**Background**

Builders of DC drives and heater controls rectify 400 V mains with half-controlled bridges. They need a thyristor/diode power module: one thyristor and one diode in series, forming one bridge leg, on an insulated base. Fitters bolt several side by side on a greased, earthed heat sink in a closed, dry cabinet. Cables are supported there, and an outside fuse clears faults.

**Goals**

- Carry 50 A mean (80 A rms) per device with the case at 85 °C and junctions no hotter than 125 °C.
- Block 1,000 V and survive one 1 kA, 10 ms half-sine surge.
- Withstand 2,000 V rms from circuit to base for one minute.
- Seat closely on a flat heat sink once bolted down.

**Constraints**

- 100,000 a year.
- TO-240AA outline: 92.5 × 21 mm. Two M5 or M6 bolts at 80 mm pitch, tightened to 5 N m, with seats 6.5 mm above the sink and room for 12 mm washers.
- Three M5 screw terminals in line at 20 mm pitch, the first 15.5 mm inboard of a bolt, with faces 30 mm above the sink. Order: AC, positive, negative. They take lugs up to 4 mm thick at 3 N m.
- Two 2.8 × 0.8 mm quick-connect blades to IEC 61210 for the trigger signal, 7 mm free, 15 mm beyond the negative terminal. The outer one is 6.85 mm off centre, the inner 3.9 mm from it.
- Between bare power terminals: 8 mm through air, 13 mm over the surface.
- Case plastics to UL 94 V-0.
- At most 130 g with terminal screws.

The designer's answer:

**What the heat allows**

I start with the junctions. From an 85 °C case to 125 °C leaves 40 K. I buy glass-passivated chips 8.9 mm square, rated 57 A mean and losing 70 W each at that current. The thyristor blocks 1,200 V forward and 1,600 V reverse, the diode 1,600 V. The path from junction to case may therefore be 40 / 70 = 0.57 K/W.

The insulator decides this. A 0.05 mm polyimide film under a copper spreader is simple, but at 0.2 W/m K and 200 mm² it costs 1.25 K/W, or 88 K. Alumina 0.63 mm thick costs 0.63 mm / (24 W/m K × 80 mm²) = 0.33 K/W. I estimate 0.46 K/W for the whole stack, so 32 K and a junction at 117 °C. At 2,000 V the ceramic sees 3.2 kV/mm, well within alumina's strength. Bare ceramic at least 1 mm wide surrounds all copper, under gel.

**One track for both chips**

The AC terminal joins the thyristor's anode and the diode's cathode. I turn both chips so that these faces lie down on one copper track. Two separate islands would need another link carrying the full current. Each upper face goes through a copper clip to its own DC pad, where the terminal stands.

All copper on the ceramic is 0.3 mm thick. The tightest section is the DC pad between clip and terminal, 3.5 × 0.3 = 1.05 mm². A 1 kA half-sine of 10 ms is 5,000 A²s and warms it by about 29 K. In steady running the ceramic cools it directly.

Copper soldered straight to silicon would work the joint hard. Over the 5.7 mm half-diagonal of an 8 mm contact, a 160 K change moves copper 0.013 mm further than silicon; molybdenum moves only about 0.002 mm further. So a nickel-plated molybdenum spacer, 8 mm square and 0.5 mm thick, goes under each chip. It also stops 0.45 mm inside the chip's edge. The clip above is copper soldered straight to the chip. It is only 0.5 mm thick, but this joint stays open until load cycling is tested; if it cracks, molybdenum must go there too.

The thyristor has a centre gate. A 0.5 mm copper wire rises from it through a hole in the clip and lands on a small pad of its own. Two PTFE leads run from that pad and from the cathode clip to the control blades.

**A base that ends up flat**

The base is oxygen-free copper, 90.2 × 18.6 × 3 mm, nickel plated. Soldering a ceramic to it pulls it hollow on cooling, just where the heat must leave. A 6 mm plate would resist better but adds about 43 g and breaks the mass limit. Instead I coin the underside 0.2 mm convex between the bolts. I expect soldering to take back 0.1 to 0.15 mm after the solder creeps, and the bolts to pull out the rest. First samples must set the die.

At 5 N m an M5 bolt pulls 5 / (0.2 × 0.005) = 5 kN. Under its 10 mm washer that is about 108 MPa on plastic, which would creep. Brass bushes take it instead. A knurled spigot presses into the plate, a 9.7 mm shoulder lands on the copper at 168 MPa, and an 11.5 mm flange holds the housing down by its 0.75 mm overlap. The flange is 1 mm thick: at 0.8 mm the seat would end only 6.3 mm above the sink once the bolts pull the 0.2 mm crown flat. The bushes also earth the plate.

**Soft below, hard above**

The housing is an open frame in PBT-GF30 V0, glued to the plate with a ring of silicone in a 0.5 mm rebate. I could fill it with epoxy alone, but then the terminals would be held rigidly from solder to lid. If case and copper grow apart by 0.02 mm, a straight 7 × 1 mm leg 8.8 mm long would push with 120,000 × 7 × 0.02 / 8.8 = 1.9 kN on its solder.

So silicone gel covers the circuit to 12 mm above the sink, and each terminal has a 6.6 mm sideways offset within it. Epoxy lies above, from 13 to 19 mm. It keys under a ledge in the housing and through a hole in each terminal. It is cured on hot gel; when the gel shrinks, it leaves itself 1 mm to swell into.

**Terminals that go through a lid**

Each terminal is a nickel-plated copper strap, 10 × 1 mm. Tapping the strap is no use: 1 mm holds little more than one thread of M5. A standard nut in a hexagonal lid pocket gives 4.7 mm. The strap must stand upright while the lid goes over it, so it is folded over the nut afterwards.

I buy M5 × 12 screws with captive spring and plain washers. With no lug the tip stays 1.2 mm off the floor of its blind well. With a 4 mm lug it still reaches through almost the whole nut.

Straps 10 mm wide at 20 mm pitch leave 10 mm of air. Over a plain roof the surface path would be too short, so I add a cross groove between terminals and a raised collar round each strap. Together they give about 14.5 mm.

The lid has no screws or snaps. Its ribs and screw wells dip into the wet epoxy, and silicone shuts the seam. Tightening at 3 N m puts 3 / 0.040 = 75 N on the outer wells, about 7 MPa on the epoxy they bear against.

**Made at 100,000 a year**

- Baseplate: blanked and coined, then drilled and reamed so that the press-fit holes are true.
- Track, pads and foil: blanked from strip with rounded corners, then brazed to a pattern printed on the ceramic. The ceramic is a flat plate without holes.
- Clips, terminals and control tabs: stamped, with bend radii larger than the thickness.
- Gate link: bent from wire in one plane.
- Bushes: cold headed, with the knurl formed in the same run.
- Housing and lid: injection moulded with a straight pull and 0.5° of draft. The lid is cored from below to outer walls of 1.6 to 1.8 mm. Both its ends are hollowed by 0.4 mm in line with the bolts, which leaves 1.2 mm there. Plain ends would give a washer only 12.2 mm of room, and a lid set 0.2 mm off centre would touch a 12 mm washer on its way down.

**Building it up**

1. Braze foil, track and pads to the ceramic.
2. Stack plate, ceramic, spacers, chips, clips, gate link, upright terminals and leads in a jig. Solder them in one furnace pass.
3. Lay the silicone ring, lower the housing and press in the bushes while the ring is wet. Press in the control tabs and solder their leads.
4. Pour and cure the gel.
5. Pour the epoxy, set the lid into it and cure at 130 °C.
6. Drop in the nuts, fold the straps, test, and fit the screws.

**Where it stands against the brief**

- Current and blocking voltage: met by the chips' ratings, 57 A mean (57 × π/2 = 90 A rms in half-sines) and 1,200 V.
- Junction temperature: 117 °C estimated at 57 A; to be tested.
- Surge: the copper warms by about 29 K; the chips are to be tested.
- Insulation, 2,000 V: to be tested on every module.
- Seating on the sink: to be tested; it rests on the estimated solder bow.
- Outline and bolt pitch: met, at 92.5 × 21 mm and 80 mm.
- Seats: met. They are 6.7 mm up as drawn, and 6.7 - 0.2 = 6.5 mm above the sink once the bolts pull the crown flat.
- Washer room: met, 13 mm clear at the seat and beside the lid. A lid set 0.2 mm off centre still leaves 12.6 mm. Moulding trials must prove the 1.2 mm wall behind the lid's hollows.
- Terminals: met, AC, positive, negative at 20 mm pitch from 15.5 mm inboard, faces 30 mm up.
- Blades: sizes met, 2.8 × 0.8 mm, 31 - 24 = 7 mm free, 15 mm beyond the negative terminal, 6.85 and 2.95 mm off centre. Forces to IEC 61210 are to be tested.
- Bolt torque, 5 N m: 168 MPa on the plate; to be tested after the furnace, which may soften the copper. Fully soft it yields near 70 MPa; the plate would then need a copper alloy that keeps its temper.
- Terminal torque, 3 N m: about 7 MPa in the epoxy; to be tested. The stress from the nut in its pocket's 1.3 mm walls must be worked out before release. Lugs of 4 mm: met.
- Air and surface distances: met, 10 mm and about 14.5 mm, or 9.1 and 13.6 mm with two straps pushed together in their slots. Lugs wider than 12 mm would bring the air gap below 8 mm.
- Case plastics: V-0 grade, but its UL listing must be checked at 0.95 mm, the housing's wall at the ends of the plate.
- Mass: met, about 100 g plus 12 g of screws.
- Volume: the processes are all repetition work, but 100,000 a year isn't shown until furnace, curing and lead-soldering times are worked out.

Some weak spots remain open. The nuts lie loose, so an upward pull bends the strap's top fold: 55 N × 6.1 mm / 1.67 mm³ = 200 MPa, about where it yields. I estimate that a control blade yields at 15 N sideways, still to be tested. Both rely on cables being supported in the cabinet, and the buyer must confirm that they load the terminals less than this. The case is not hermetic and the module cannot be repaired.

design.py (build123d, millimetres) builds the pieces and their assembly, and ends with product, the parts list, where each made piece names the folder of its shop programs. Its other words: bodies: what moves as one, the first standing still; joins: how the copies of a body hold; joints: a tree, each at 0 in the pose drawn; stops: copies that meet at the end of a range; order: each copy with the way it comes from, and how far; show: about six seconds of the product at work; set: formed after fitting; comes_out: pulls right out; part_of: the larger machine; in_place: wound, tied or threaded where it sits; yearly: how many are made in a year; spec: the ratings, loads, sizes and flows of such a product; tools: tool points with their payload; harnesses: wires and cables with their ends, holds and runs, cut to length.

FILE: design.py
"""Thyristor/diode power module, 57 A, TO-240AA.

Pieces are drawn with x along the module, y across it and z up from the heat sink.
"""
from math import cos, radians, sin, tan

from build123d import *


DRAFT = 0.5
PLAY, STACK_PLAY = 0.1, 0.3  # at one moulded face; where several tolerances add up


def drafted(size, rise):
    """The size across two drafted faces, so much higher up."""
    return size - 2 * rise * tan(radians(DRAFT))


# Case and mounting: TO-240AA, module 20
CASE_L, CASE_W, CASE_R = 92.5, 21, 1.5
HOLE_PITCH, HOLE_D = 80, 6.4
HOLES = [(-HOLE_PITCH / 2, 0), (HOLE_PITCH / 2, 0)]
PLATE_L, PLATE_W, PLATE_R, PLATE_EDGE_R = 90.2, 18.6, 0.8, 0.5
PLATE_T = 3
CROWN = 0.2  # between the bolts: soldering the ceramic on takes back 0.1 to 0.15, the bolts the rest
ROOT_R = 0.4  # inside corners of the mouldings
PLATE_PROUD, PLATE_GAP = 0.5, 0.2
BUSH_D, BUSH_SUNK, BUSH_LEAD = 7.5, 0.45, 0.2
BUSH_TIGHT = 0.1  # over the crests of a straight knurl
BARREL_D, BARREL_HOLE_D = 9.7, 10  # its shoulder puts the bolt's load on the plate
FLANGE_D, FLANGE_T = 11.5, 0.8 + CROWN  # lies on the housing's seat and holds it down; sinks as the crown is pulled flat

# Housing
TOWER_L = 68
SEAT_Z, RECESS_W = 5.7, 16
BOLT_ROOM_D = 13  # for an M6 washer, ISO 7089
CHEEK_Z, CHEEK_R, SIDE_EDGE_R = 10.5, 2, 0.3
SEAM_Z, KEY_Z, KEY_X, KEY_LEAN = 20.3, 22.6, 29.2, 0.6
ROOM_L, ROOM_W, ROOM_R = 64.6, 17, 0.8
BEAD_L, BEAD_T = 68.4, 0.5  # rebate for the adhesive, all round the room and inboard of the bushes
BEAD_W = drafted(PLATE_W + 2 * PLATE_GAP, PLATE_T)
LEDGE_Z, MOUTH_W = 15, 15.8  # the epoxy keys under this ledge
SHELF_L, SHELF_T = 4.4, 2.5  # level with the ledge; carries the control tabs

# Fills: the epoxy is cured on the hot gel, which then shrinks away and leaves itself room to swell
GEL_Z, SWELL_GAP, EPOXY_Z = 12, 1, 19

# Power terminals: M5 at 20 mm pitch, TO-240AA
POLE_PITCH, POLE_FROM_HOLE = 20, 15.5
POLE_X = [HOLE_PITCH / 2 - POLE_FROM_HOLE - i * POLE_PITCH for i in range(3)]
POLES = [Location((x, 0, 0), turn) for x, turn in zip(POLE_X, (180, 0, 0))]
BETWEEN_X = [x - POLE_PITCH / 2 for x in POLE_X[:2]]
STRAP_W, STRAP_T, STRAP_BEND_R, STRAP_CORNER_R = 10, 1, 1.2, 1
STRAP_TOP_Z, STRAP_TIP_Y, STRAP_Y = 30, 5.5, -6.1
RELIEF_Z, LEG_Y = 10, 0.5  # strain-relief bend, free to flex in the gel
FOOT_W, NECK_Z = 7, 12.5  # narrower below here, to keep clear of the chips
NECK = [(STRAP_W / 2, NECK_Z + (STRAP_W - FOOT_W) / 2), (FOOT_W / 2, NECK_Z)]
EYE_W, EYE_L = 5.5, 6
ANCHOR_D, ANCHOR_Z = 2.5, 16  # the epoxy runs through this hole

# Terminal screw M5x12 with captive spring and plain washers, DIN 6900-3; nut ISO 4032
SCREW_D, SCREW_PITCH, SCREW_L, SCREW_TURNS = 5, 0.8, 12, 12
SHANK_D, SHANK_L = 4.4, 3  # the thread is rolled after the washers are on
HEAD_D, HEAD_H, HEAD_SIDE_H, HEAD_CROWN_R, HEAD_EDGE_R = 9.5, 3.7, 2.1, 8, 1.2
CROSS_L, CROSS_W, CROSS_DEPTH, CROSS_ANGLE = 4.9, 1, 2.6, 60
NUT_AF, NUT_H = 8, 4.7
WASHER_D, WASHER_BORE, WASHER_T = 10, 4.55, 1
LOCK_D, LOCK_BORE, LOCK_T, LOCK_SPLIT, LOCK_SLANT = 8.5, 4.55, 1.2, 0.3, 30

# Lid
LID_Z, DECK_Z, DECK_X, LID_EDGE_R = 26.8, 24, -27.4, 0.4
GROOVE_W, GROOVE_DEPTH, GROOVE_ANGLE = 3.6, 1.6, 65
FENCE_T, FENCE_Z, FENCE_R = 2, 28.2, 0.8
LID_WALL = 1.8
LID_L, LID_W = drafted(TOWER_L, SEAM_Z - SEAT_Z), drafted(CASE_W, SEAM_Z - PLATE_PROUD)
ROOF_Z = LID_Z - LID_WALL
PLINTH_L, PLINTH_W, PLINTH_Z = 13.4, 10.8, STRAP_TOP_Z - STRAP_T  # terminal seats
POCKET_AF, POCKET_Z = NUT_AF + PLAY, PLINTH_Z - NUT_H - PLAY
WELL_D, WELL_Z, CUP_WALL = 5.6, 19, 1.3  # room for the screw's tip
COLLAR_W, COLLAR_Z = 16, 28.2  # gives 14 mm of creepage over the lid between straps
SLOT_PLAY, SLOT_END_PLAY = 0.2, 0.45  # a strap gives across its thickness only
FUNNEL_ANGLE, TAB_FUNNEL_W = 35, 2.4  # lead straps and tabs into their slots
RIB_X, RIB_T, RIB_Z, RIB_LEAD = -23.5, 1.2, 17.5, 0.6  # ribs that locate the lid and set in the epoxy
RIBS = [(x, 0) for x in (RIB_X, *BETWEEN_X)]

# Copper-clad ceramic substrate
CERAMIC_L, CERAMIC_W, CERAMIC_T = 53, 16, 0.63
FOIL_T, FOIL_R, MARGIN = 0.3, 0.5, 1  # bare ceramic round all copper
FOIL_L, FOIL_W = CERAMIC_L - 2 * MARGIN, CERAMIC_W - 2 * MARGIN
LAND_L, LAND_Y, SPUR_L, SPUR_Y = 8, 0.3, 10, -3.5  # DC pad
CERAMIC_Z = PLATE_T + FOIL_T
TRACK_Z = CERAMIC_Z + CERAMIC_T
CIRCUIT_Z = TRACK_Z + FOIL_T
TOE_Y = -6.8  # where the soldered feet end

# Chips, spacers and clips
CHIP, CHIP_T, CHIP_Y, MESA_H = 8.9, 0.35, 2.2, 0.08
CATHODE, ANODE, GATE_D, GATE_CLEAR_D = 7.9, 8.5, 1, 2
SPACER, SPACER_T, SPACER_R = 8, 0.5, 0.5
CLIP_W, CLIP_T, CLIP_BEND_R, CLIP_CORNER_R, CLIP_HOLE_D = 7, 0.5, 0.6, 0.5, 2.4
ARCH_Y, ARCH_SPAN, ARCH_H = -1.4, 2.3, 2.3  # clears the chip's edge
CHIP_Z = CIRCUIT_Z + SPACER_T
CLIP_Z = CHIP_Z + CHIP_T

# Gate link: a wire bridge from the centre gate to an island of its own, which takes the lead
GATE_PAD_L, GATE_PAD_W = 7, FOIL_W / 2 + SPUR_Y
GATE_PAD_X, GATE_PAD_Y = POLE_X[1] + LAND_L / 2 + SPUR_L + MARGIN + GATE_PAD_L / 2, SPUR_Y - GATE_PAD_W / 2
LINK_D, LINK_BEND_R, LINK_Z, LINK_SPAN, LINK_FOOT, LINK_ANGLE = 0.5, 0.8, 9.5, 9, 2.8, -45
LINK_LINE = [
    (0, CLIP_Z), (0, LINK_Z), (LINK_SPAN, LINK_Z),
    (LINK_SPAN, CIRCUIT_Z + LINK_D / 2), (LINK_SPAN + LINK_FOOT, CIRCUIT_Z + LINK_D / 2)]

# Control tabs: flat quick-connect 2.8 x 0.8, IEC 61210
TAB_W, TAB_T, TAB_L, TAB_LEAD = 2.8, 0.8, 7, 0.6
BEVEL_T, BEVEL_L = 0.23, 0.75  # coined on both faces of the tip
TAB_TOP_Z = DECK_Z + TAB_L
TAB_FROM_POLE, GATE_TAB_Y, CATHODE_TAB_Y = 15, 6.85, 2.95
TAB_X = POLE_X[2] - TAB_FROM_POLE
TAB_SLOTS = [(TAB_X, GATE_TAB_Y), (TAB_X, CATHODE_TAB_Y)]
DETENT_D, DETENT_Z = 1.2, TAB_TOP_Z - 1.7
TANG_W, TANG_BARB, TANG_BARB_L = 2.2, 0.15, 0.9  # two barbs a side bite into the slot
SHOULDER_X, LUG_X, LUG_H = 2.6, 4, 2
LUG_L, LUG_ANGLE, LUG_BEND_R = 4.5, 35, 1.2  # turns the solder joint away from wall and shelf
LUG_WAY = Vector(cos(radians(LUG_ANGLE)), -sin(radians(LUG_ANGLE)))
LUG_TIP = Vector(LUG_X, 0) + LUG_WAY * LUG_L
GATE_LEAD_L, CATHODE_LEAD_L = 56, 40

# Middle lines (y, z) of the bent strips
STRAP_LINE = [
    (TOE_Y, CIRCUIT_Z + STRAP_T / 2), (LEG_Y, CIRCUIT_Z + STRAP_T / 2),
    (LEG_Y, RELIEF_Z), (STRAP_Y, RELIEF_Z),
    (STRAP_Y, PLINTH_Z + STRAP_T / 2), (STRAP_TIP_Y, PLINTH_Z + STRAP_T / 2)]
CLIP_LINE = [
    (TOE_Y, CIRCUIT_Z + CLIP_T / 2), (ARCH_Y - ARCH_SPAN, CIRCUIT_Z + CLIP_T / 2),
    (ARCH_Y - ARCH_SPAN, CLIP_Z + CLIP_T / 2 + ARCH_H), (ARCH_Y, CLIP_Z + CLIP_T / 2 + ARCH_H),
    (ARCH_Y, CLIP_Z + CLIP_T / 2), (CHIP_Y + CLIP_W / 2, CLIP_Z + CLIP_T / 2)]

# Outlines (x, y) of the copper: the DC pad about its terminal, the AC track about terminal 2
PAD_OUTLINE = [
    (-LAND_L / 2, -FOIL_W / 2), (LAND_L / 2 + SPUR_L, -FOIL_W / 2), (LAND_L / 2 + SPUR_L, SPUR_Y),
    (LAND_L / 2, SPUR_Y), (LAND_L / 2, LAND_Y), (-LAND_L / 2, LAND_Y)]
NOTCH_X = LAND_L / 2 + MARGIN
TRACK_OUTLINE = [
    (NOTCH_X - POLE_PITCH, SPUR_Y + MARGIN), (-NOTCH_X, SPUR_Y + MARGIN), (-NOTCH_X, LAND_Y + MARGIN),
    (NOTCH_X, LAND_Y + MARGIN), (NOTCH_X, SPUR_Y + MARGIN), (FOIL_L / 2, SPUR_Y + MARGIN),
    (FOIL_L / 2, FOIL_W / 2), (NOTCH_X - POLE_PITCH, FOIL_W / 2)]

# Outline (x, z) of a control tab: barbed tang, shoulder under the lid, blade
CREST_X, GULLET_X = TANG_W / 2 + TANG_BARB, TANG_W / 2 - TANG_BARB
TANG_Z = LEDGE_Z - SHELF_T
TANG_SIDE = [
    (GULLET_X, TANG_Z), (CREST_X, TANG_Z + TANG_BARB_L), (GULLET_X, TANG_Z + TANG_BARB_L),
    (CREST_X, TANG_Z + 2 * TANG_BARB_L), (TANG_W / 2, TANG_Z + 2 * TANG_BARB_L), (TANG_W / 2, LEDGE_Z)]
SHOULDER_Z = DECK_Z - LID_WALL - STACK_PLAY
TAB_OUTLINE = [
    *TANG_SIDE, (SHOULDER_X, LEDGE_Z),
    (SHOULDER_X, SHOULDER_Z), (TAB_W / 2, SHOULDER_Z), (TAB_W / 2, TAB_TOP_Z - TAB_LEAD),
    (TAB_W / 2 - TAB_LEAD, TAB_TOP_Z), (TAB_LEAD - TAB_W / 2, TAB_TOP_Z), (-TAB_W / 2, TAB_TOP_Z - TAB_LEAD),
    (-TAB_W / 2, LEDGE_Z), *[(-x, z) for x, z in reversed(TANG_SIDE)]]

ON_BASE = (Align.CENTER, Align.CENTER, Align.MIN)


def crowned_plate():
    """The baseplate before it is drilled: flat on top, convex toward the heat sink."""
    radius = HOLE_PITCH ** 2 / (8 * CROWN)
    end_z = CROWN * (CASE_L / HOLE_PITCH) ** 2
    with BuildPart(mode=Mode.PRIVATE) as plate:
        with BuildSketch():
            RectangleRounded(PLATE_L, PLATE_W, PLATE_R)
        extrude(amount=PLATE_T)
        with BuildSketch(Plane.XZ):
            with BuildLine():
                arc = RadiusArc((CASE_L / 2, end_z), (-CASE_L / 2, end_z), radius)
                Polyline(arc @ 1, (-CASE_L / 2, PLATE_T), (CASE_L / 2, PLATE_T), arc @ 0)
            make_face()
        extrude(amount=PLATE_W, both=True, mode=Mode.INTERSECT)
        fillet(plate.faces().sort_by(Axis.Z)[0].edges(), PLATE_EDGE_R)
    return plate.part


def make_baseplate():
    with BuildPart() as plate:
        add(crowned_plate())
        with Locations(*HOLES):
            Hole(BUSH_D / 2)
    return plate.part


def make_bush():
    with BuildPart() as bush:
        with Locations((0, 0, BUSH_SUNK)):
            Cylinder((BUSH_D + BUSH_TIGHT) / 2, PLATE_T - BUSH_SUNK, align=ON_BASE)
        chamfer(bush.edges().sort_by(Axis.Z)[0], BUSH_LEAD)
        with Locations((0, 0, PLATE_T)):
            Cylinder(BARREL_D / 2, SEAT_Z - PLATE_T, align=ON_BASE)
        with Locations((0, 0, SEAT_Z)):
            Cylinder(FLANGE_D / 2, FLANGE_T, align=ON_BASE)
        Hole(HOLE_D / 2)
    return bush.part


def make_housing():
    seam_end = drafted(TOWER_L, SEAM_Z - SEAT_Z) / 2
    key_end = drafted(TOWER_L, KEY_Z - SEAT_Z) / 2
    with BuildPart() as housing:
        with BuildSketch(Plane.XY.offset(PLATE_PROUD)):
            RectangleRounded(CASE_L, CASE_W, CASE_R)
        extrude(amount=KEY_Z, taper=DRAFT)
        # Sloping cheeks and stepped seam
        with BuildSketch(Plane.XZ) as side:
            Polygon((-CASE_L / 2, 0), (CASE_L / 2, 0), (CASE_L / 2, CHEEK_Z), (key_end, KEY_Z),
                    (KEY_X + KEY_LEAN, KEY_Z), (KEY_X, SEAM_Z), (-seam_end, SEAM_Z), (-CASE_L / 2, CHEEK_Z),
                    align=None)
            fillet(side.vertices().group_by(Axis.Y)[1], CHEEK_R)
        extrude(amount=CASE_W, both=True, mode=Mode.INTERSECT)
        slopes = housing.edges().filter_by_position(Axis.Z, CHEEK_Z + CHEEK_R, SEAM_Z - CHEEK_R)
        fillet(slopes, SIDE_EDGE_R)
        # Recesses for the mounting bolts
        with BuildSketch(Plane.XY.offset(SEAT_Z)):
            with GridLocations(TOWER_L + RECESS_W, 0, 2, 1):
                RectangleRounded(RECESS_W, RECESS_W, ROOM_R)
            with Locations(*HOLES):
                Circle(BOLT_ROOM_D / 2)
        recesses = extrude(amount=KEY_Z, taper=-DRAFT, mode=Mode.PRIVATE)
        for recess in recesses.solids():
            add(recess.fillet(ROOT_R, recess.edges().group_by(Axis.Z)[0]), mode=Mode.SUBTRACT)
        # Seat of the baseplate, rebate for the adhesive, room for the circuit, mouth for the lid
        with BuildSketch():
            RectangleRounded(PLATE_L + 2 * PLATE_GAP, PLATE_W + 2 * PLATE_GAP, PLATE_R + PLATE_GAP)
        extrude(amount=PLATE_T, taper=DRAFT, mode=Mode.SUBTRACT)
        with BuildSketch(Plane.XY.offset(PLATE_T)):
            Rectangle(BEAD_L, BEAD_W)
        extrude(amount=BEAD_T, taper=DRAFT, mode=Mode.SUBTRACT)
        with BuildSketch(Plane.XY.offset(PLATE_T)):
            RectangleRounded(ROOM_L, ROOM_W, ROOM_R)
        extrude(amount=LEDGE_Z - PLATE_T, taper=DRAFT, mode=Mode.SUBTRACT)
        with BuildSketch(Plane.XY.offset(LEDGE_Z)):
            RectangleRounded(drafted(ROOM_L, LEDGE_Z - PLATE_T), MOUTH_W, ROOM_R)
        extrude(amount=KEY_Z - LEDGE_Z, taper=-DRAFT, mode=Mode.SUBTRACT)
        # Shelf with slots for the control tabs
        with BuildSketch(Plane.XY.offset(LEDGE_Z)):
            with Locations(((SHELF_L - ROOM_L) / 2, 0)):
                Rectangle(SHELF_L, ROOM_W)
            with Locations(*TAB_SLOTS):
                Rectangle(TANG_W, TAB_T, mode=Mode.SUBTRACT)
        extrude(amount=-SHELF_T)
        with Locations(*HOLES):
            Hole(BARREL_HOLE_D / 2)
    return housing.part


def lid_notches():
    """Side view of the two creepage grooves and the step down to the control deck."""
    with BuildSketch(mode=Mode.PRIVATE) as notches:
        with Locations(*[(x, LID_Z) for x in BETWEEN_X]):
            Trapezoid(GROOVE_W, GROOVE_DEPTH, GROOVE_ANGLE, rotation=180, align=(Align.CENTER, Align.MIN))
        with Locations((DECK_X, LID_Z)):
            Trapezoid(POLE_PITCH, LID_Z - DECK_Z, 90 - 2 * DRAFT, rotation=180, align=Align.MIN)
    return notches.sketch


def lid_hollow():
    """The room under the lid's even wall."""
    with BuildPart(mode=Mode.PRIVATE) as hollow:
        with BuildSketch(Plane.XY.offset(SEAM_Z)):
            RectangleRounded(ROOM_L, LID_W - 2 * LID_WALL, ROOM_R)
        extrude(amount=ROOF_Z - SEAM_Z, taper=DRAFT)
        fillet(hollow.edges().group_by(Axis.Z)[-1], ROOT_R)
        with BuildSketch(Plane.XZ):
            add(lid_notches())
            offset(amount=LID_WALL)
        extrude(amount=CASE_W, both=True, mode=Mode.SUBTRACT)
    return hollow.part


def make_lid():
    with BuildPart() as lid:
        with BuildSketch(Plane.XY.offset(SEAM_Z)):
            Rectangle(LID_L, LID_W)
        extrude(amount=LID_Z - SEAM_Z, taper=DRAFT)
        extrude(Plane.XZ * lid_notches(), amount=CASE_W, both=True, mode=Mode.SUBTRACT)
        fillet(lid.edges().filter_by(Axis.Y).filter_by_position(Axis.Z, KEY_Z, PLINTH_Z), LID_EDGE_R)
        front, *_, back = lid.faces().sort_by(Axis.Y)
        fillet((front.edges() + back.edges()).sort_by(Axis.Z)[2:], SIDE_EDGE_R)
        # Step of the seam
        with BuildSketch(Plane.XZ):
            Polygon((KEY_X, SEAM_Z), (LID_L, SEAM_Z), (LID_L, KEY_Z), (KEY_X + KEY_LEAN, KEY_Z), align=None)
        extrude(amount=CASE_W, both=True, mode=Mode.SUBTRACT)
        add(lid_hollow(), mode=Mode.SUBTRACT)
        # Fence beside the tabs
        with BuildSketch(Plane.XY.offset(DECK_Z)):
            with Locations((LID_EDGE_R + PLAY - LID_L / 2, 0)):
                Rectangle(LID_L / 2 + DECK_X, FENCE_T, align=(Align.MIN, Align.CENTER))
        extrude(amount=FENCE_Z - DECK_Z, taper=DRAFT)
        fillet(lid.edges().group_by(Axis.Z)[-1], FENCE_R)
        # Terminal seats
        with BuildSketch(Plane.XY.offset(LID_Z)):
            with Locations(*POLES):
                Rectangle(PLINTH_L, PLINTH_W)
        extrude(amount=PLINTH_Z - LID_Z, taper=DRAFT)
        fillet(lid.edges().group_by(Axis.Z)[-1].filter_by(Axis.X), STRAP_BEND_R - SLOT_PLAY)
        with BuildSketch(Plane.XY.offset(LID_Z)):
            with Locations(*POLES):
                Rectangle(PLINTH_L, COLLAR_W)
        extrude(amount=COLLAR_Z - LID_Z, taper=DRAFT)
        # Slots for straps and tabs, with funnels from below
        with BuildSketch(Plane.XY.offset(LID_Z)) as throats:
            with Locations(*[pole * Pos(0, STRAP_Y) for pole in POLES]):
                Rectangle(STRAP_W + 2 * SLOT_END_PLAY, STRAP_T + 2 * SLOT_PLAY)
        extrude(amount=COLLAR_Z - LID_Z, taper=-DRAFT, mode=Mode.SUBTRACT)
        extrude(throats.sketch, amount=-LID_WALL, taper=-FUNNEL_ANGLE, mode=Mode.SUBTRACT)
        with BuildSketch(Plane.YZ.offset(TAB_X)):
            with Locations(*[(y, DECK_Z - LID_WALL) for _, y in TAB_SLOTS]):
                Rectangle(TAB_T + 2 * STACK_PLAY, LID_WALL, align=(Align.CENTER, Align.MIN))
                Trapezoid(TAB_FUNNEL_W, LID_WALL / 2, 90 - FUNNEL_ANGLE, align=(Align.CENTER, Align.MIN))
        extrude(amount=TAB_W / 2 + STACK_PLAY, both=True, mode=Mode.SUBTRACT)
        # Closed cups for nut and screw
        with BuildSketch(Plane.XY.offset(LID_Z)):
            with Locations(*POLES):
                RegularPolygon(POCKET_AF / 2 + CUP_WALL, 6, major_radius=False)
        cups = extrude(amount=POCKET_Z - LID_Z, taper=DRAFT)
        extrude(cups.faces().group_by(Axis.Z)[0], amount=CUP_WALL, taper=FUNNEL_ANGLE)
        with BuildSketch(Plane.XY.offset(POCKET_Z - CUP_WALL)):
            with Locations(*POLES):
                Circle(WELL_D / 2 + CUP_WALL)
        extrude(amount=WELL_Z - POCKET_Z, taper=DRAFT)
        with BuildSketch(Plane.XY.offset(POCKET_Z)):
            with Locations(*POLES):
                RegularPolygon(POCKET_AF / 2, 6, major_radius=False)
        extrude(amount=PLINTH_Z - POCKET_Z, taper=-DRAFT, mode=Mode.SUBTRACT)
        with BuildSketch(Plane.XY.offset(WELL_Z)):
            with Locations(*POLES):
                Circle(WELL_D / 2)
        extrude(amount=POCKET_Z - WELL_Z, taper=-DRAFT, mode=Mode.SUBTRACT)
        # Ribs that stand in the housing's mouth, tied to the walls above the seam
        with BuildSketch(Plane.XY.offset(RIB_Z)):
            with Locations(*RIBS):
                Rectangle(RIB_T, MOUTH_W - PLAY)
        extrude(amount=SEAM_Z - RIB_Z, taper=-DRAFT)
        with BuildSketch(Plane.XY.offset(SEAM_Z)):
            with Locations(*RIBS):
                Rectangle(drafted(RIB_T, RIB_Z - SEAM_Z), LID_W - LID_WALL)
        extrude(amount=ROOF_Z - SEAM_Z, taper=-DRAFT)
        with BuildSketch(Plane.XY.offset(RIB_Z)):
            with Locations((STACK_PLAY - ROOM_L / 2, 0)):
                Rectangle(SHELF_L, RIB_T, align=(Align.MIN, Align.CENTER))
        extrude(amount=DECK_Z - LID_WALL - RIB_Z, taper=-DRAFT)
        chamfer(lid.edges().group_by(Axis.Z)[0].group_by(SortBy.LENGTH)[0], RIB_LEAD)
        # Hollows in both ends, to let the washers of the mounting bolts pass
        with BuildSketch(Plane.XY.offset(SEAM_Z)):
            with Locations(*HOLES):
                Circle(BOLT_ROOM_D / 2)
        extrude(amount=PLINTH_Z - SEAM_Z, taper=-DRAFT, mode=Mode.SUBTRACT)
    return lid.part


def bent_strip(line, width, thickness, bend_r, corner_r, necked=False):
    """A strip bent along its middle line (y, z), with the corners of both ends rounded."""
    with BuildPart(mode=Mode.PRIVATE) as strip:
        with BuildLine(Plane.YZ) as path:
            FilletPolyline(*line, radius=bend_r + thickness / 2)
        with BuildSketch(Plane((0, *line[0]), x_dir=(1, 0, 0), z_dir=(0, 1, 0))):
            Rectangle(width, thickness)
        sweep(path=path.wire())
        if necked:
            with BuildSketch(Plane.XZ):
                Polygon((FOOT_W / 2, 0), (width / 2, 0), *NECK, align=None)
                mirror(about=Plane.YZ)
            extrude(amount=CASE_W, both=True, mode=Mode.SUBTRACT)
        ends = [strip.faces().sort_by_distance((0, *end))[0] for end in (line[0], line[-1])]
        fillet([edge for end in ends for edge in end.edges().sort_by(SortBy.LENGTH)[:2]], corner_r)
    return strip.part


def make_power_terminal():
    with BuildPart() as terminal:
        add(bent_strip(STRAP_LINE, STRAP_W, STRAP_T, STRAP_BEND_R, STRAP_CORNER_R, necked=True))
        with BuildSketch(Plane.XY.offset(PLINTH_Z)):
            SlotOverall(EYE_L, EYE_W, rotation=90)
        extrude(amount=STRAP_T, mode=Mode.SUBTRACT)
        with Locations(Plane.XZ * Pos(0, ANCHOR_Z)):
            Hole(ANCHOR_D / 2)
    return terminal.part


def make_chip_clip():
    with BuildPart() as clip:
        add(bent_strip(CLIP_LINE, CLIP_W, CLIP_T, CLIP_BEND_R, CLIP_CORNER_R))
        with Locations((0, CHIP_Y)):
            Hole(CLIP_HOLE_D / 2)
    return clip.part


def make_control_tab():
    with BuildPart() as tab:
        with BuildSketch(Plane.XZ):
            Polygon(*TAB_OUTLINE, align=None)
            with Locations((0, DETENT_Z)):
                Circle(DETENT_D / 2, mode=Mode.SUBTRACT)
        extrude(amount=TAB_T / 2, both=True)
        chamfer(tab.edges().group_by(Axis.Z)[-1].filter_by(Axis.X), BEVEL_T, BEVEL_L,
                reference=tab.faces().sort_by(Axis.Z)[-1])
        # Solder lug
        with BuildSketch(Plane.XY.offset(LEDGE_Z)):
            with BuildLine():
                FilletPolyline((0, 0), (LUG_X, 0), LUG_TIP, radius=LUG_BEND_R + TAB_T / 2)
            trace(line_width=TAB_T)
        extrude(amount=LUG_H, dir=(0, 0, 1))
    return tab.part


def make_gate_link():
    with BuildPart() as link:
        with BuildLine(Plane.XZ) as path:
            FilletPolyline(*LINK_LINE, radius=LINK_BEND_R)
        with BuildSketch(Plane.XY.offset(CLIP_Z)):
            Circle(LINK_D / 2)
        sweep(path=path.wire())
    return link.part


def make_substrate():
    with BuildPart() as substrate:
        Box(CERAMIC_L, CERAMIC_W, CERAMIC_T, align=ON_BASE)
    return substrate.part


def make_backing_foil():
    with BuildPart() as foil:
        with BuildSketch():
            RectangleRounded(FOIL_L, FOIL_W, FOIL_R)
        extrude(amount=FOIL_T)
    return foil.part


def copper_island(outline):
    # Blanked before bonding instead of etched after it
    with BuildPart() as island:
        with BuildSketch() as shape:
            Polygon(*outline, align=None)
            fillet(shape.vertices(), FOIL_R)
        extrude(amount=FOIL_T)
    return island.part


def make_ac_track():
    return copper_island(TRACK_OUTLINE)


def make_dc_pad():
    return copper_island(PAD_OUTLINE)


def make_gate_pad():
    with BuildPart() as pad:
        with BuildSketch():
            RectangleRounded(GATE_PAD_L, GATE_PAD_W, FOIL_R)
        extrude(amount=FOIL_T)
    return pad.part


def make_chip_spacer():
    with BuildPart() as spacer:
        with BuildSketch():
            RectangleRounded(SPACER, SPACER, SPACER_R)
        extrude(amount=SPACER_T)
    return spacer.part


def make_thyristor_chip():
    """Anode below; cathode above, round the centre gate."""
    with BuildPart() as chip:
        Box(CHIP, CHIP, CHIP_T - MESA_H, align=ON_BASE)
        with BuildSketch(Plane.XY.offset(CHIP_T - MESA_H)):
            Rectangle(CATHODE, CATHODE)
            Circle(GATE_CLEAR_D / 2, mode=Mode.SUBTRACT)
            Circle(GATE_D / 2)
        extrude(amount=MESA_H)
    return chip.part


def make_diode_chip():
    """Cathode below, anode above."""
    with BuildPart() as chip:
        Box(CHIP, CHIP, CHIP_T - MESA_H, align=ON_BASE)
        Box(ANODE, ANODE, CHIP_T, align=ON_BASE)
    return chip.part


def make_adhesive_bead():
    with BuildPart() as bead:
        with BuildSketch(Plane.XY.offset(PLATE_T)):
            Rectangle(BEAD_L, BEAD_W)
            RectangleRounded(ROOM_L, ROOM_W, ROOM_R, mode=Mode.SUBTRACT)
        extrude(amount=BEAD_T)
    return bead.part


def make_gel():
    # It also flows round the two control leads
    with BuildPart() as gel:
        with BuildSketch(Plane.XY.offset(PLATE_T)):
            RectangleRounded(ROOM_L, ROOM_W, ROOM_R)
        extrude(amount=GEL_Z - PLATE_T, taper=DRAFT)
        for piece, places in [
                (make_backing_foil(), [FOIL_AT]), (make_substrate(), [CERAMIC_AT]), (make_ac_track(), [TRACK_AT]),
                (make_dc_pad(), PADS_AT), (make_chip_spacer(), SPACERS_AT), (make_thyristor_chip(), [THYRISTOR_AT]),
                (make_diode_chip(), [DIODE_AT]), (make_chip_clip(), CLIPS_AT), (make_power_terminal(), POLES),
                (make_gate_pad(), [GATE_PAD_AT]), (make_gate_link(), [LINK_AT])]:
            with Locations(*places):
                add(piece, mode=Mode.SUBTRACT)
    return gel.part


def make_epoxy_cap():
    """The hard fill: it locks straps, tabs and lid to the housing."""
    # It also flows round the two control leads
    with BuildPart() as cap:
        with BuildSketch(Plane.XY.offset(EPOXY_Z)):
            RectangleRounded(ROOM_L, ROOM_W, ROOM_R)
        extrude(amount=GEL_Z + SWELL_GAP - EPOXY_Z)
        add([make_housing(), make_lid()], mode=Mode.SUBTRACT)
        with Locations(*POLES):
            add(make_power_terminal(), mode=Mode.SUBTRACT)
        with Locations(*TAB_SLOTS):
            add(make_control_tab(), mode=Mode.SUBTRACT)
    return cap.solids().sort_by(SortBy.VOLUME)[-1]


def make_terminal_screw():
    with BuildPart() as screw:
        with BuildSketch(Plane.XZ) as half:
            with BuildLine():
                Polyline((0, HEAD_H), (0, -SCREW_L), (SCREW_D / 2, -SCREW_L), (SCREW_D / 2, -SHANK_L),
                         (SHANK_D / 2, -SHANK_L), (SHANK_D / 2, 0), (HEAD_D / 2, 0), (HEAD_D / 2, HEAD_SIDE_H))
                RadiusArc((0, HEAD_H), (HEAD_D / 2, HEAD_SIDE_H), HEAD_CROWN_R)
            make_face()
            fillet(half.vertices().group_by(Axis.X)[-1].sort_by(Axis.Y)[-1], HEAD_EDGE_R)
            chamfer(half.vertices().group_by(Axis.Y)[0].sort_by(Axis.X)[-1], SCREW_PITCH / 2)
        revolve(axis=Axis.Z)
        with BuildSketch(Plane.XZ, Plane.YZ):
            with Locations((0, HEAD_H)):
                Trapezoid(CROSS_L, CROSS_DEPTH, CROSS_ANGLE, rotation=180, align=(Align.CENTER, Align.MIN))
        extrude(amount=CROSS_W / 2, both=True, mode=Mode.SUBTRACT)
    return screw.part


def make_nut():
    with BuildPart() as nut:
        with BuildSketch():
            RegularPolygon(NUT_AF / 2, 6, major_radius=False)
        extrude(amount=NUT_H)
        Hole(SCREW_D / 2)
    return nut.part


def make_washer():
    with BuildPart() as washer:
        Cylinder(WASHER_D / 2, WASHER_T, align=ON_BASE)
        Hole(WASHER_BORE / 2)
    return washer.part


def make_spring_washer():
    """Pressed flat by its screw; half as high again when free."""
    with BuildPart() as washer:
        Cylinder(LOCK_D / 2, LOCK_T, align=ON_BASE)
        Hole(LOCK_BORE / 2)
        with Locations(Location((LOCK_D / 2, 0, LOCK_T / 2), (LOCK_SLANT, 0, 0))):
            Box(LOCK_D / 2, LOCK_SPLIT, LOCK_D, mode=Mode.SUBTRACT)
    return washer.part


# Places in the module
FOIL_AT, CERAMIC_AT, TRACK_AT = [Pos(POLE_X[1], 0, z) for z in (PLATE_T, CERAMIC_Z, TRACK_Z)]
PADS_AT = [Pos(x, 0, TRACK_Z) for x in POLE_X[1:]]
SPACERS_AT = [Pos(x, CHIP_Y, CIRCUIT_Z) for x in BETWEEN_X]
THYRISTOR_AT, DIODE_AT = [Pos(x, CHIP_Y, CHIP_Z) for x in BETWEEN_X]
CLIPS_AT = [Pos(x, 0) for x in BETWEEN_X]
GATE_PAD_AT = Pos(GATE_PAD_X, GATE_PAD_Y, TRACK_Z)
LINK_AT = Location((BETWEEN_X[0], CHIP_Y, 0), LINK_ANGLE)
GATE_SPOT = (GATE_PAD_X + GATE_PAD_L / 4, GATE_PAD_Y, CIRCUIT_Z)
CATHODE_SPOT = (BETWEEN_X[0] - CLIP_W / 3, CHIP_Y - CLIP_W / 4, CLIP_Z + CLIP_T)

POSE = Location((0, 0, CASE_W / 2), (-90, 0, 0))
UP = [0, 1, 0]


def posed(x, y, z):
    return [x, z, CASE_W / 2 - y]


if __name__ == "__main__":
    assembly = Compound(children=[
        POSE * make_baseplate(),  # Baseplate-1
        POSE * make_housing(),  # Housing-1
        POSE * make_lid(),  # Lid-1
        *[POSE * Pos(*hole) * make_bush() for hole in HOLES],  # Bush
        POSE * FOIL_AT * make_backing_foil(),  # Backing foil-1
        POSE * CERAMIC_AT * make_substrate(),  # Substrate-1
        POSE * TRACK_AT * make_ac_track(),  # AC track-1
        *[POSE * at * make_dc_pad() for at in PADS_AT],  # DC pad
        POSE * GATE_PAD_AT * make_gate_pad(),  # Gate pad-1
        *[POSE * at * make_chip_spacer() for at in SPACERS_AT],  # Chip spacer
        POSE * THYRISTOR_AT * make_thyristor_chip(),  # Thyristor chip-1
        POSE * DIODE_AT * make_diode_chip(),  # Diode chip-1
        *[POSE * at * make_chip_clip() for at in CLIPS_AT],  # Chip clip
        POSE * LINK_AT * make_gate_link(),  # Gate link-1
        *[POSE * pole * make_power_terminal() for pole in POLES],  # Power terminal
        *[POSE * Pos(*slot) * make_control_tab() for slot in TAB_SLOTS],  # Control tab
        POSE * make_adhesive_bead(),  # Adhesive bead-1
        POSE * make_gel(),  # Gel-1
        POSE * make_epoxy_cap(),  # Epoxy cap-1
        *[POSE * Pos(x, 0, PLINTH_Z - NUT_H) * make_nut() for x in POLE_X],  # Nut
        *[POSE * Pos(x, 0, STRAP_TOP_Z) * make_washer() for x in POLE_X],  # Washer
        *[POSE * Pos(x, 0, STRAP_TOP_Z + WASHER_T) * make_spring_washer() for x in POLE_X],  # Spring washer
        *[POSE * Pos(x, 0, STRAP_TOP_Z + WASHER_T + LOCK_T) * make_terminal_screw() for x in POLE_X],  # Terminal screw
    ])


def copies(piece, count):
    return [f"{piece}-{n}" for n in range(1, count + 1)]


def lowered(*names):
    return {"put": list(names), "from": UP, "travel": 45}


def control_lead(name, net, colour, on, start, tab, tab_y, length):
    """A PTFE wire: soldered to the circuit in the furnace pass, and to its tab's lug once the housing is on."""
    lug = Vector(TAB_X, tab_y, LEDGE_Z + LUG_H / 2) + LUG_TIP
    return {
        "name": name, "after": "Power terminal-1",
        "ends": {"chip": {"on": on, "by": "solder", "at": posed(*start), "out": UP},
                 "tab": {"on": tab, "by": "solder", "at": posed(*lug), "out": [LUG_WAY.X, 0, -LUG_WAY.Y], "after": tab}},
        "runs": [{"via": ["chip", length, posed(*start[:2], GEL_Z), *[posed(x, lug.Y, LEDGE_Z) for x in POLE_X[1:]], "tab"],
                  "dressed": True}],
        "wires": [[net, "chip.1", "tab.1", f"AWG26 PTFE {colour}", 0.15]]}


SCREW_SET = {"bought": "pan head screw M5x12 with captive spring and plain washers, DIN 6900-3",
             "material": "steel", "finish": "nickel"}

product = {
    "name": "Thyristor/diode power module 57 A, TO-240AA",
    "yearly": 100000,
    "part_of": "half-controlled rectifier bridge on a heat sink",
    "pieces": {
        "Baseplate": {"folder": "baseplate", "material": "copper OFHC", "finish": "nickel"},
        "Housing": {"folder": "housing", "material": "PBT-GF30 V0", "finish": "#e6e1d6 plastic"},
        "Lid": {"folder": "lid", "material": "PBT-GF30 V0", "finish": "#e6e1d6 plastic"},
        "Bush": {"folder": "bush", "material": "brass C260", "finish": "nickel"},
        "Backing foil": {"folder": "backing_foil", "material": "copper OFHC", "finish": "copper"},
        "Substrate": {"folder": "substrate", "material": "ceramic Al2O3", "finish": "white ceramic"},
        "AC track": {"folder": "ac_track", "material": "copper OFHC", "finish": "copper"},
        "DC pad": {"folder": "dc_pad", "material": "copper OFHC", "finish": "copper"},
        "Gate pad": {"folder": "gate_pad", "material": "copper OFHC", "finish": "copper"},
        "Gate link": {"folder": "gate_link", "material": "copper ETP", "finish": "copper"},
        "Chip spacer": {"folder": "chip_spacer", "material": "molybdenum", "finish": "nickel"},
        "Chip clip": {"folder": "chip_clip", "material": "copper ETP", "finish": "copper"},
        "Power terminal": {"folder": "power_terminal", "material": "copper ETP", "finish": "nickel", "set": True},
        "Control tab": {"folder": "control_tab", "material": "brass C260", "finish": "tin"},
        "Adhesive bead": {"folder": "adhesive_bead", "material": "silicone", "finish": "grey rubber"},
        "Gel": {"folder": "gel", "material": "silicone gel", "finish": "clear"},
        "Epoxy cap": {"folder": "epoxy_cap", "material": "cast epoxy", "finish": "black plastic"},
        "Thyristor chip": {"bought": "thyristor chip 8.9 x 8.9, centre gate, glass passivated, 1200 V (1600 V reverse) 57 A, 70 W loss",
                           "material": "silicon", "finish": "dark grey", "grams": 0.06},
        "Diode chip": {"bought": "rectifier diode chip 8.9 x 8.9, glass passivated, 1600 V 57 A, 70 W loss",
                       "material": "silicon", "finish": "dark grey", "grams": 0.06},
        "Nut": {"bought": "ISO4032 M5"},
        "Washer": {**SCREW_SET, "grams": 0.5},
        "Spring washer": {**SCREW_SET, "grams": 0.4},
        "Terminal screw": {**SCREW_SET, "grams": 3.1, "threads": [
            {"male": True, "d": SCREW_D, "pitch": SCREW_PITCH, "from": [0, 0, -SHANK_L], "to": [0, 0, -SCREW_L]}]},
    },
    "bodies": {"case": ["Baseplate-1"],
               **{f"screw {n}": [f"Terminal screw-{n}", f"Spring washer-{n}", f"Washer-{n}"] for n in (1, 2, 3)}},
    "joins": [
        # Brazed in a graphite jig onto the ceramic's printed pattern, instead of bonded by its own oxide
        *[[foil, "Substrate-1", "braze"] for foil in ("Backing foil-1", "AC track-1", *copies("DC pad", 2), "Gate pad-1")],
        # Soft solder, in one pass under nitrogen; its layers have no thickness here
        ["Backing foil-1", "Baseplate-1", "solder"],
        ["Power terminal-1", "AC track-1", "solder"],
        *[[a, b, "solder"] for n, chip in ((1, "Thyristor chip-1"), (2, "Diode chip-1")) for a, b in (
            (f"Chip spacer-{n}", "AC track-1"), (chip, f"Chip spacer-{n}"), (f"Chip clip-{n}", chip),
            (f"Chip clip-{n}", f"DC pad-{n}"), (f"Power terminal-{n + 1}", f"DC pad-{n}"))],
        *[["Gate link-1", end, "solder"] for end in ("Thyristor chip-1", "Gate pad-1")],
        *[["Adhesive bead-1", face, "glue"] for face in ("Baseplate-1", "Housing-1")],
        ["Gel-1", "Housing-1", "glue"],  # no adhesive: the gel clings to all that it wets
        *[[bush, "Baseplate-1", "press"] for bush in copies("Bush", 2)],
        *[[tab, "Housing-1", "press"] for tab in copies("Control tab", 2)],  # held by their barbs
        *[["Epoxy cap-1", held, "glue"]
          for held in ("Housing-1", "Lid-1", *copies("Power terminal", 3), *copies("Control tab", 2))],
        ["Lid-1", "Housing-1", "glue"],  # a film of the same silicone shuts the seam
    ],
    "joints": [{"name": f"terminal {n}", "type": "screw", "on": "case", "moves": f"screw {n}",
                "at": posed(x, 0, STRAP_TOP_Z), "axis": UP, "pitch": SCREW_PITCH,
                "range": [0, 360 * SCREW_TURNS], "comes_out": True} for n, x in enumerate(POLE_X, 1)],
    "stops": [{"joint": f"terminal {n}", "at": 0, "between": [f"Washer-{n}", f"Power terminal-{n}"]} for n in (1, 2, 3)],
    "harnesses": [
        control_lead("Gate lead", "G1", "yellow", "Gate pad-1", GATE_SPOT, "Control tab-1", GATE_TAB_Y, GATE_LEAD_L),
        control_lead("Cathode lead", "K1", "red", "Chip clip-1", CATHODE_SPOT, "Control tab-2", CATHODE_TAB_Y, CATHODE_LEAD_L),
    ],
    "order": [
        {"group": "substrate", "steps": [
            {"put": ["Backing foil-1"]}, lowered("Substrate-1"), lowered("AC track-1", *copies("DC pad", 2), "Gate pad-1")]},
        {"put": ["Baseplate-1"]},
        lowered("@substrate"),
        lowered(*copies("Chip spacer", 2)),
        lowered("Thyristor chip-1", "Diode chip-1"),
        lowered(*copies("Chip clip", 2)),
        lowered("Gate link-1"),
        lowered(*copies("Power terminal", 3)),  # the jig holds straps, link and leads upright through the furnace
        {"put": ["Adhesive bead-1"], "in_place": "poured"},
        lowered("Housing-1"),
        lowered(*copies("Bush", 2)),  # pressed home while the bead is wet
        lowered(*copies("Control tab", 2)),
        {"put": ["Gel-1"], "in_place": "poured"},
        {"put": ["Epoxy cap-1"], "in_place": "poured"},
        lowered("Lid-1"),  # into the wet epoxy, which is then cured
        lowered(*copies("Nut", 3)),  # then the terminals are folded over them
        *[lowered(f"Terminal screw-{n}", f"Spring washer-{n}", f"Washer-{n}") for n in (1, 2, 3)],
    ],
    "show": [{"move": {f"terminal {n}": angle}, "seconds": 1} for angle in (180 * SCREW_TURNS, 0) for n in (1, 2, 3)],
    "spec": {
        "size": [CASE_L, None, CASE_W], "grams": 100,
        "mates": [["Baseplate-1", "module 20"], *[[nut, "M5"] for nut in copies("Nut", 3)],
                  *[[tab, "quick-connect tab 2.8 x 0.8"] for tab in copies("Control tab", 2)]],
        "swap": {"pull": UP, "grip": "Housing-1", "live": False, "tools": True},
        # Peak blocking volts and mean amps of one chip, for 400 V mains; the fuse is outside, and
        # the baseplate is earthed through its bolts and the heat sink
        "volts": 1200, "amps": 57, "hz": 50, "ka": 1.2, "watts_lost": 140,
        "cooling": "conduction to a heat sink", "ip": 0,
        "loads": [{"joint": f"terminal {n}", "newton_metres": 3} for n in (1, 2, 3)],
    },
}
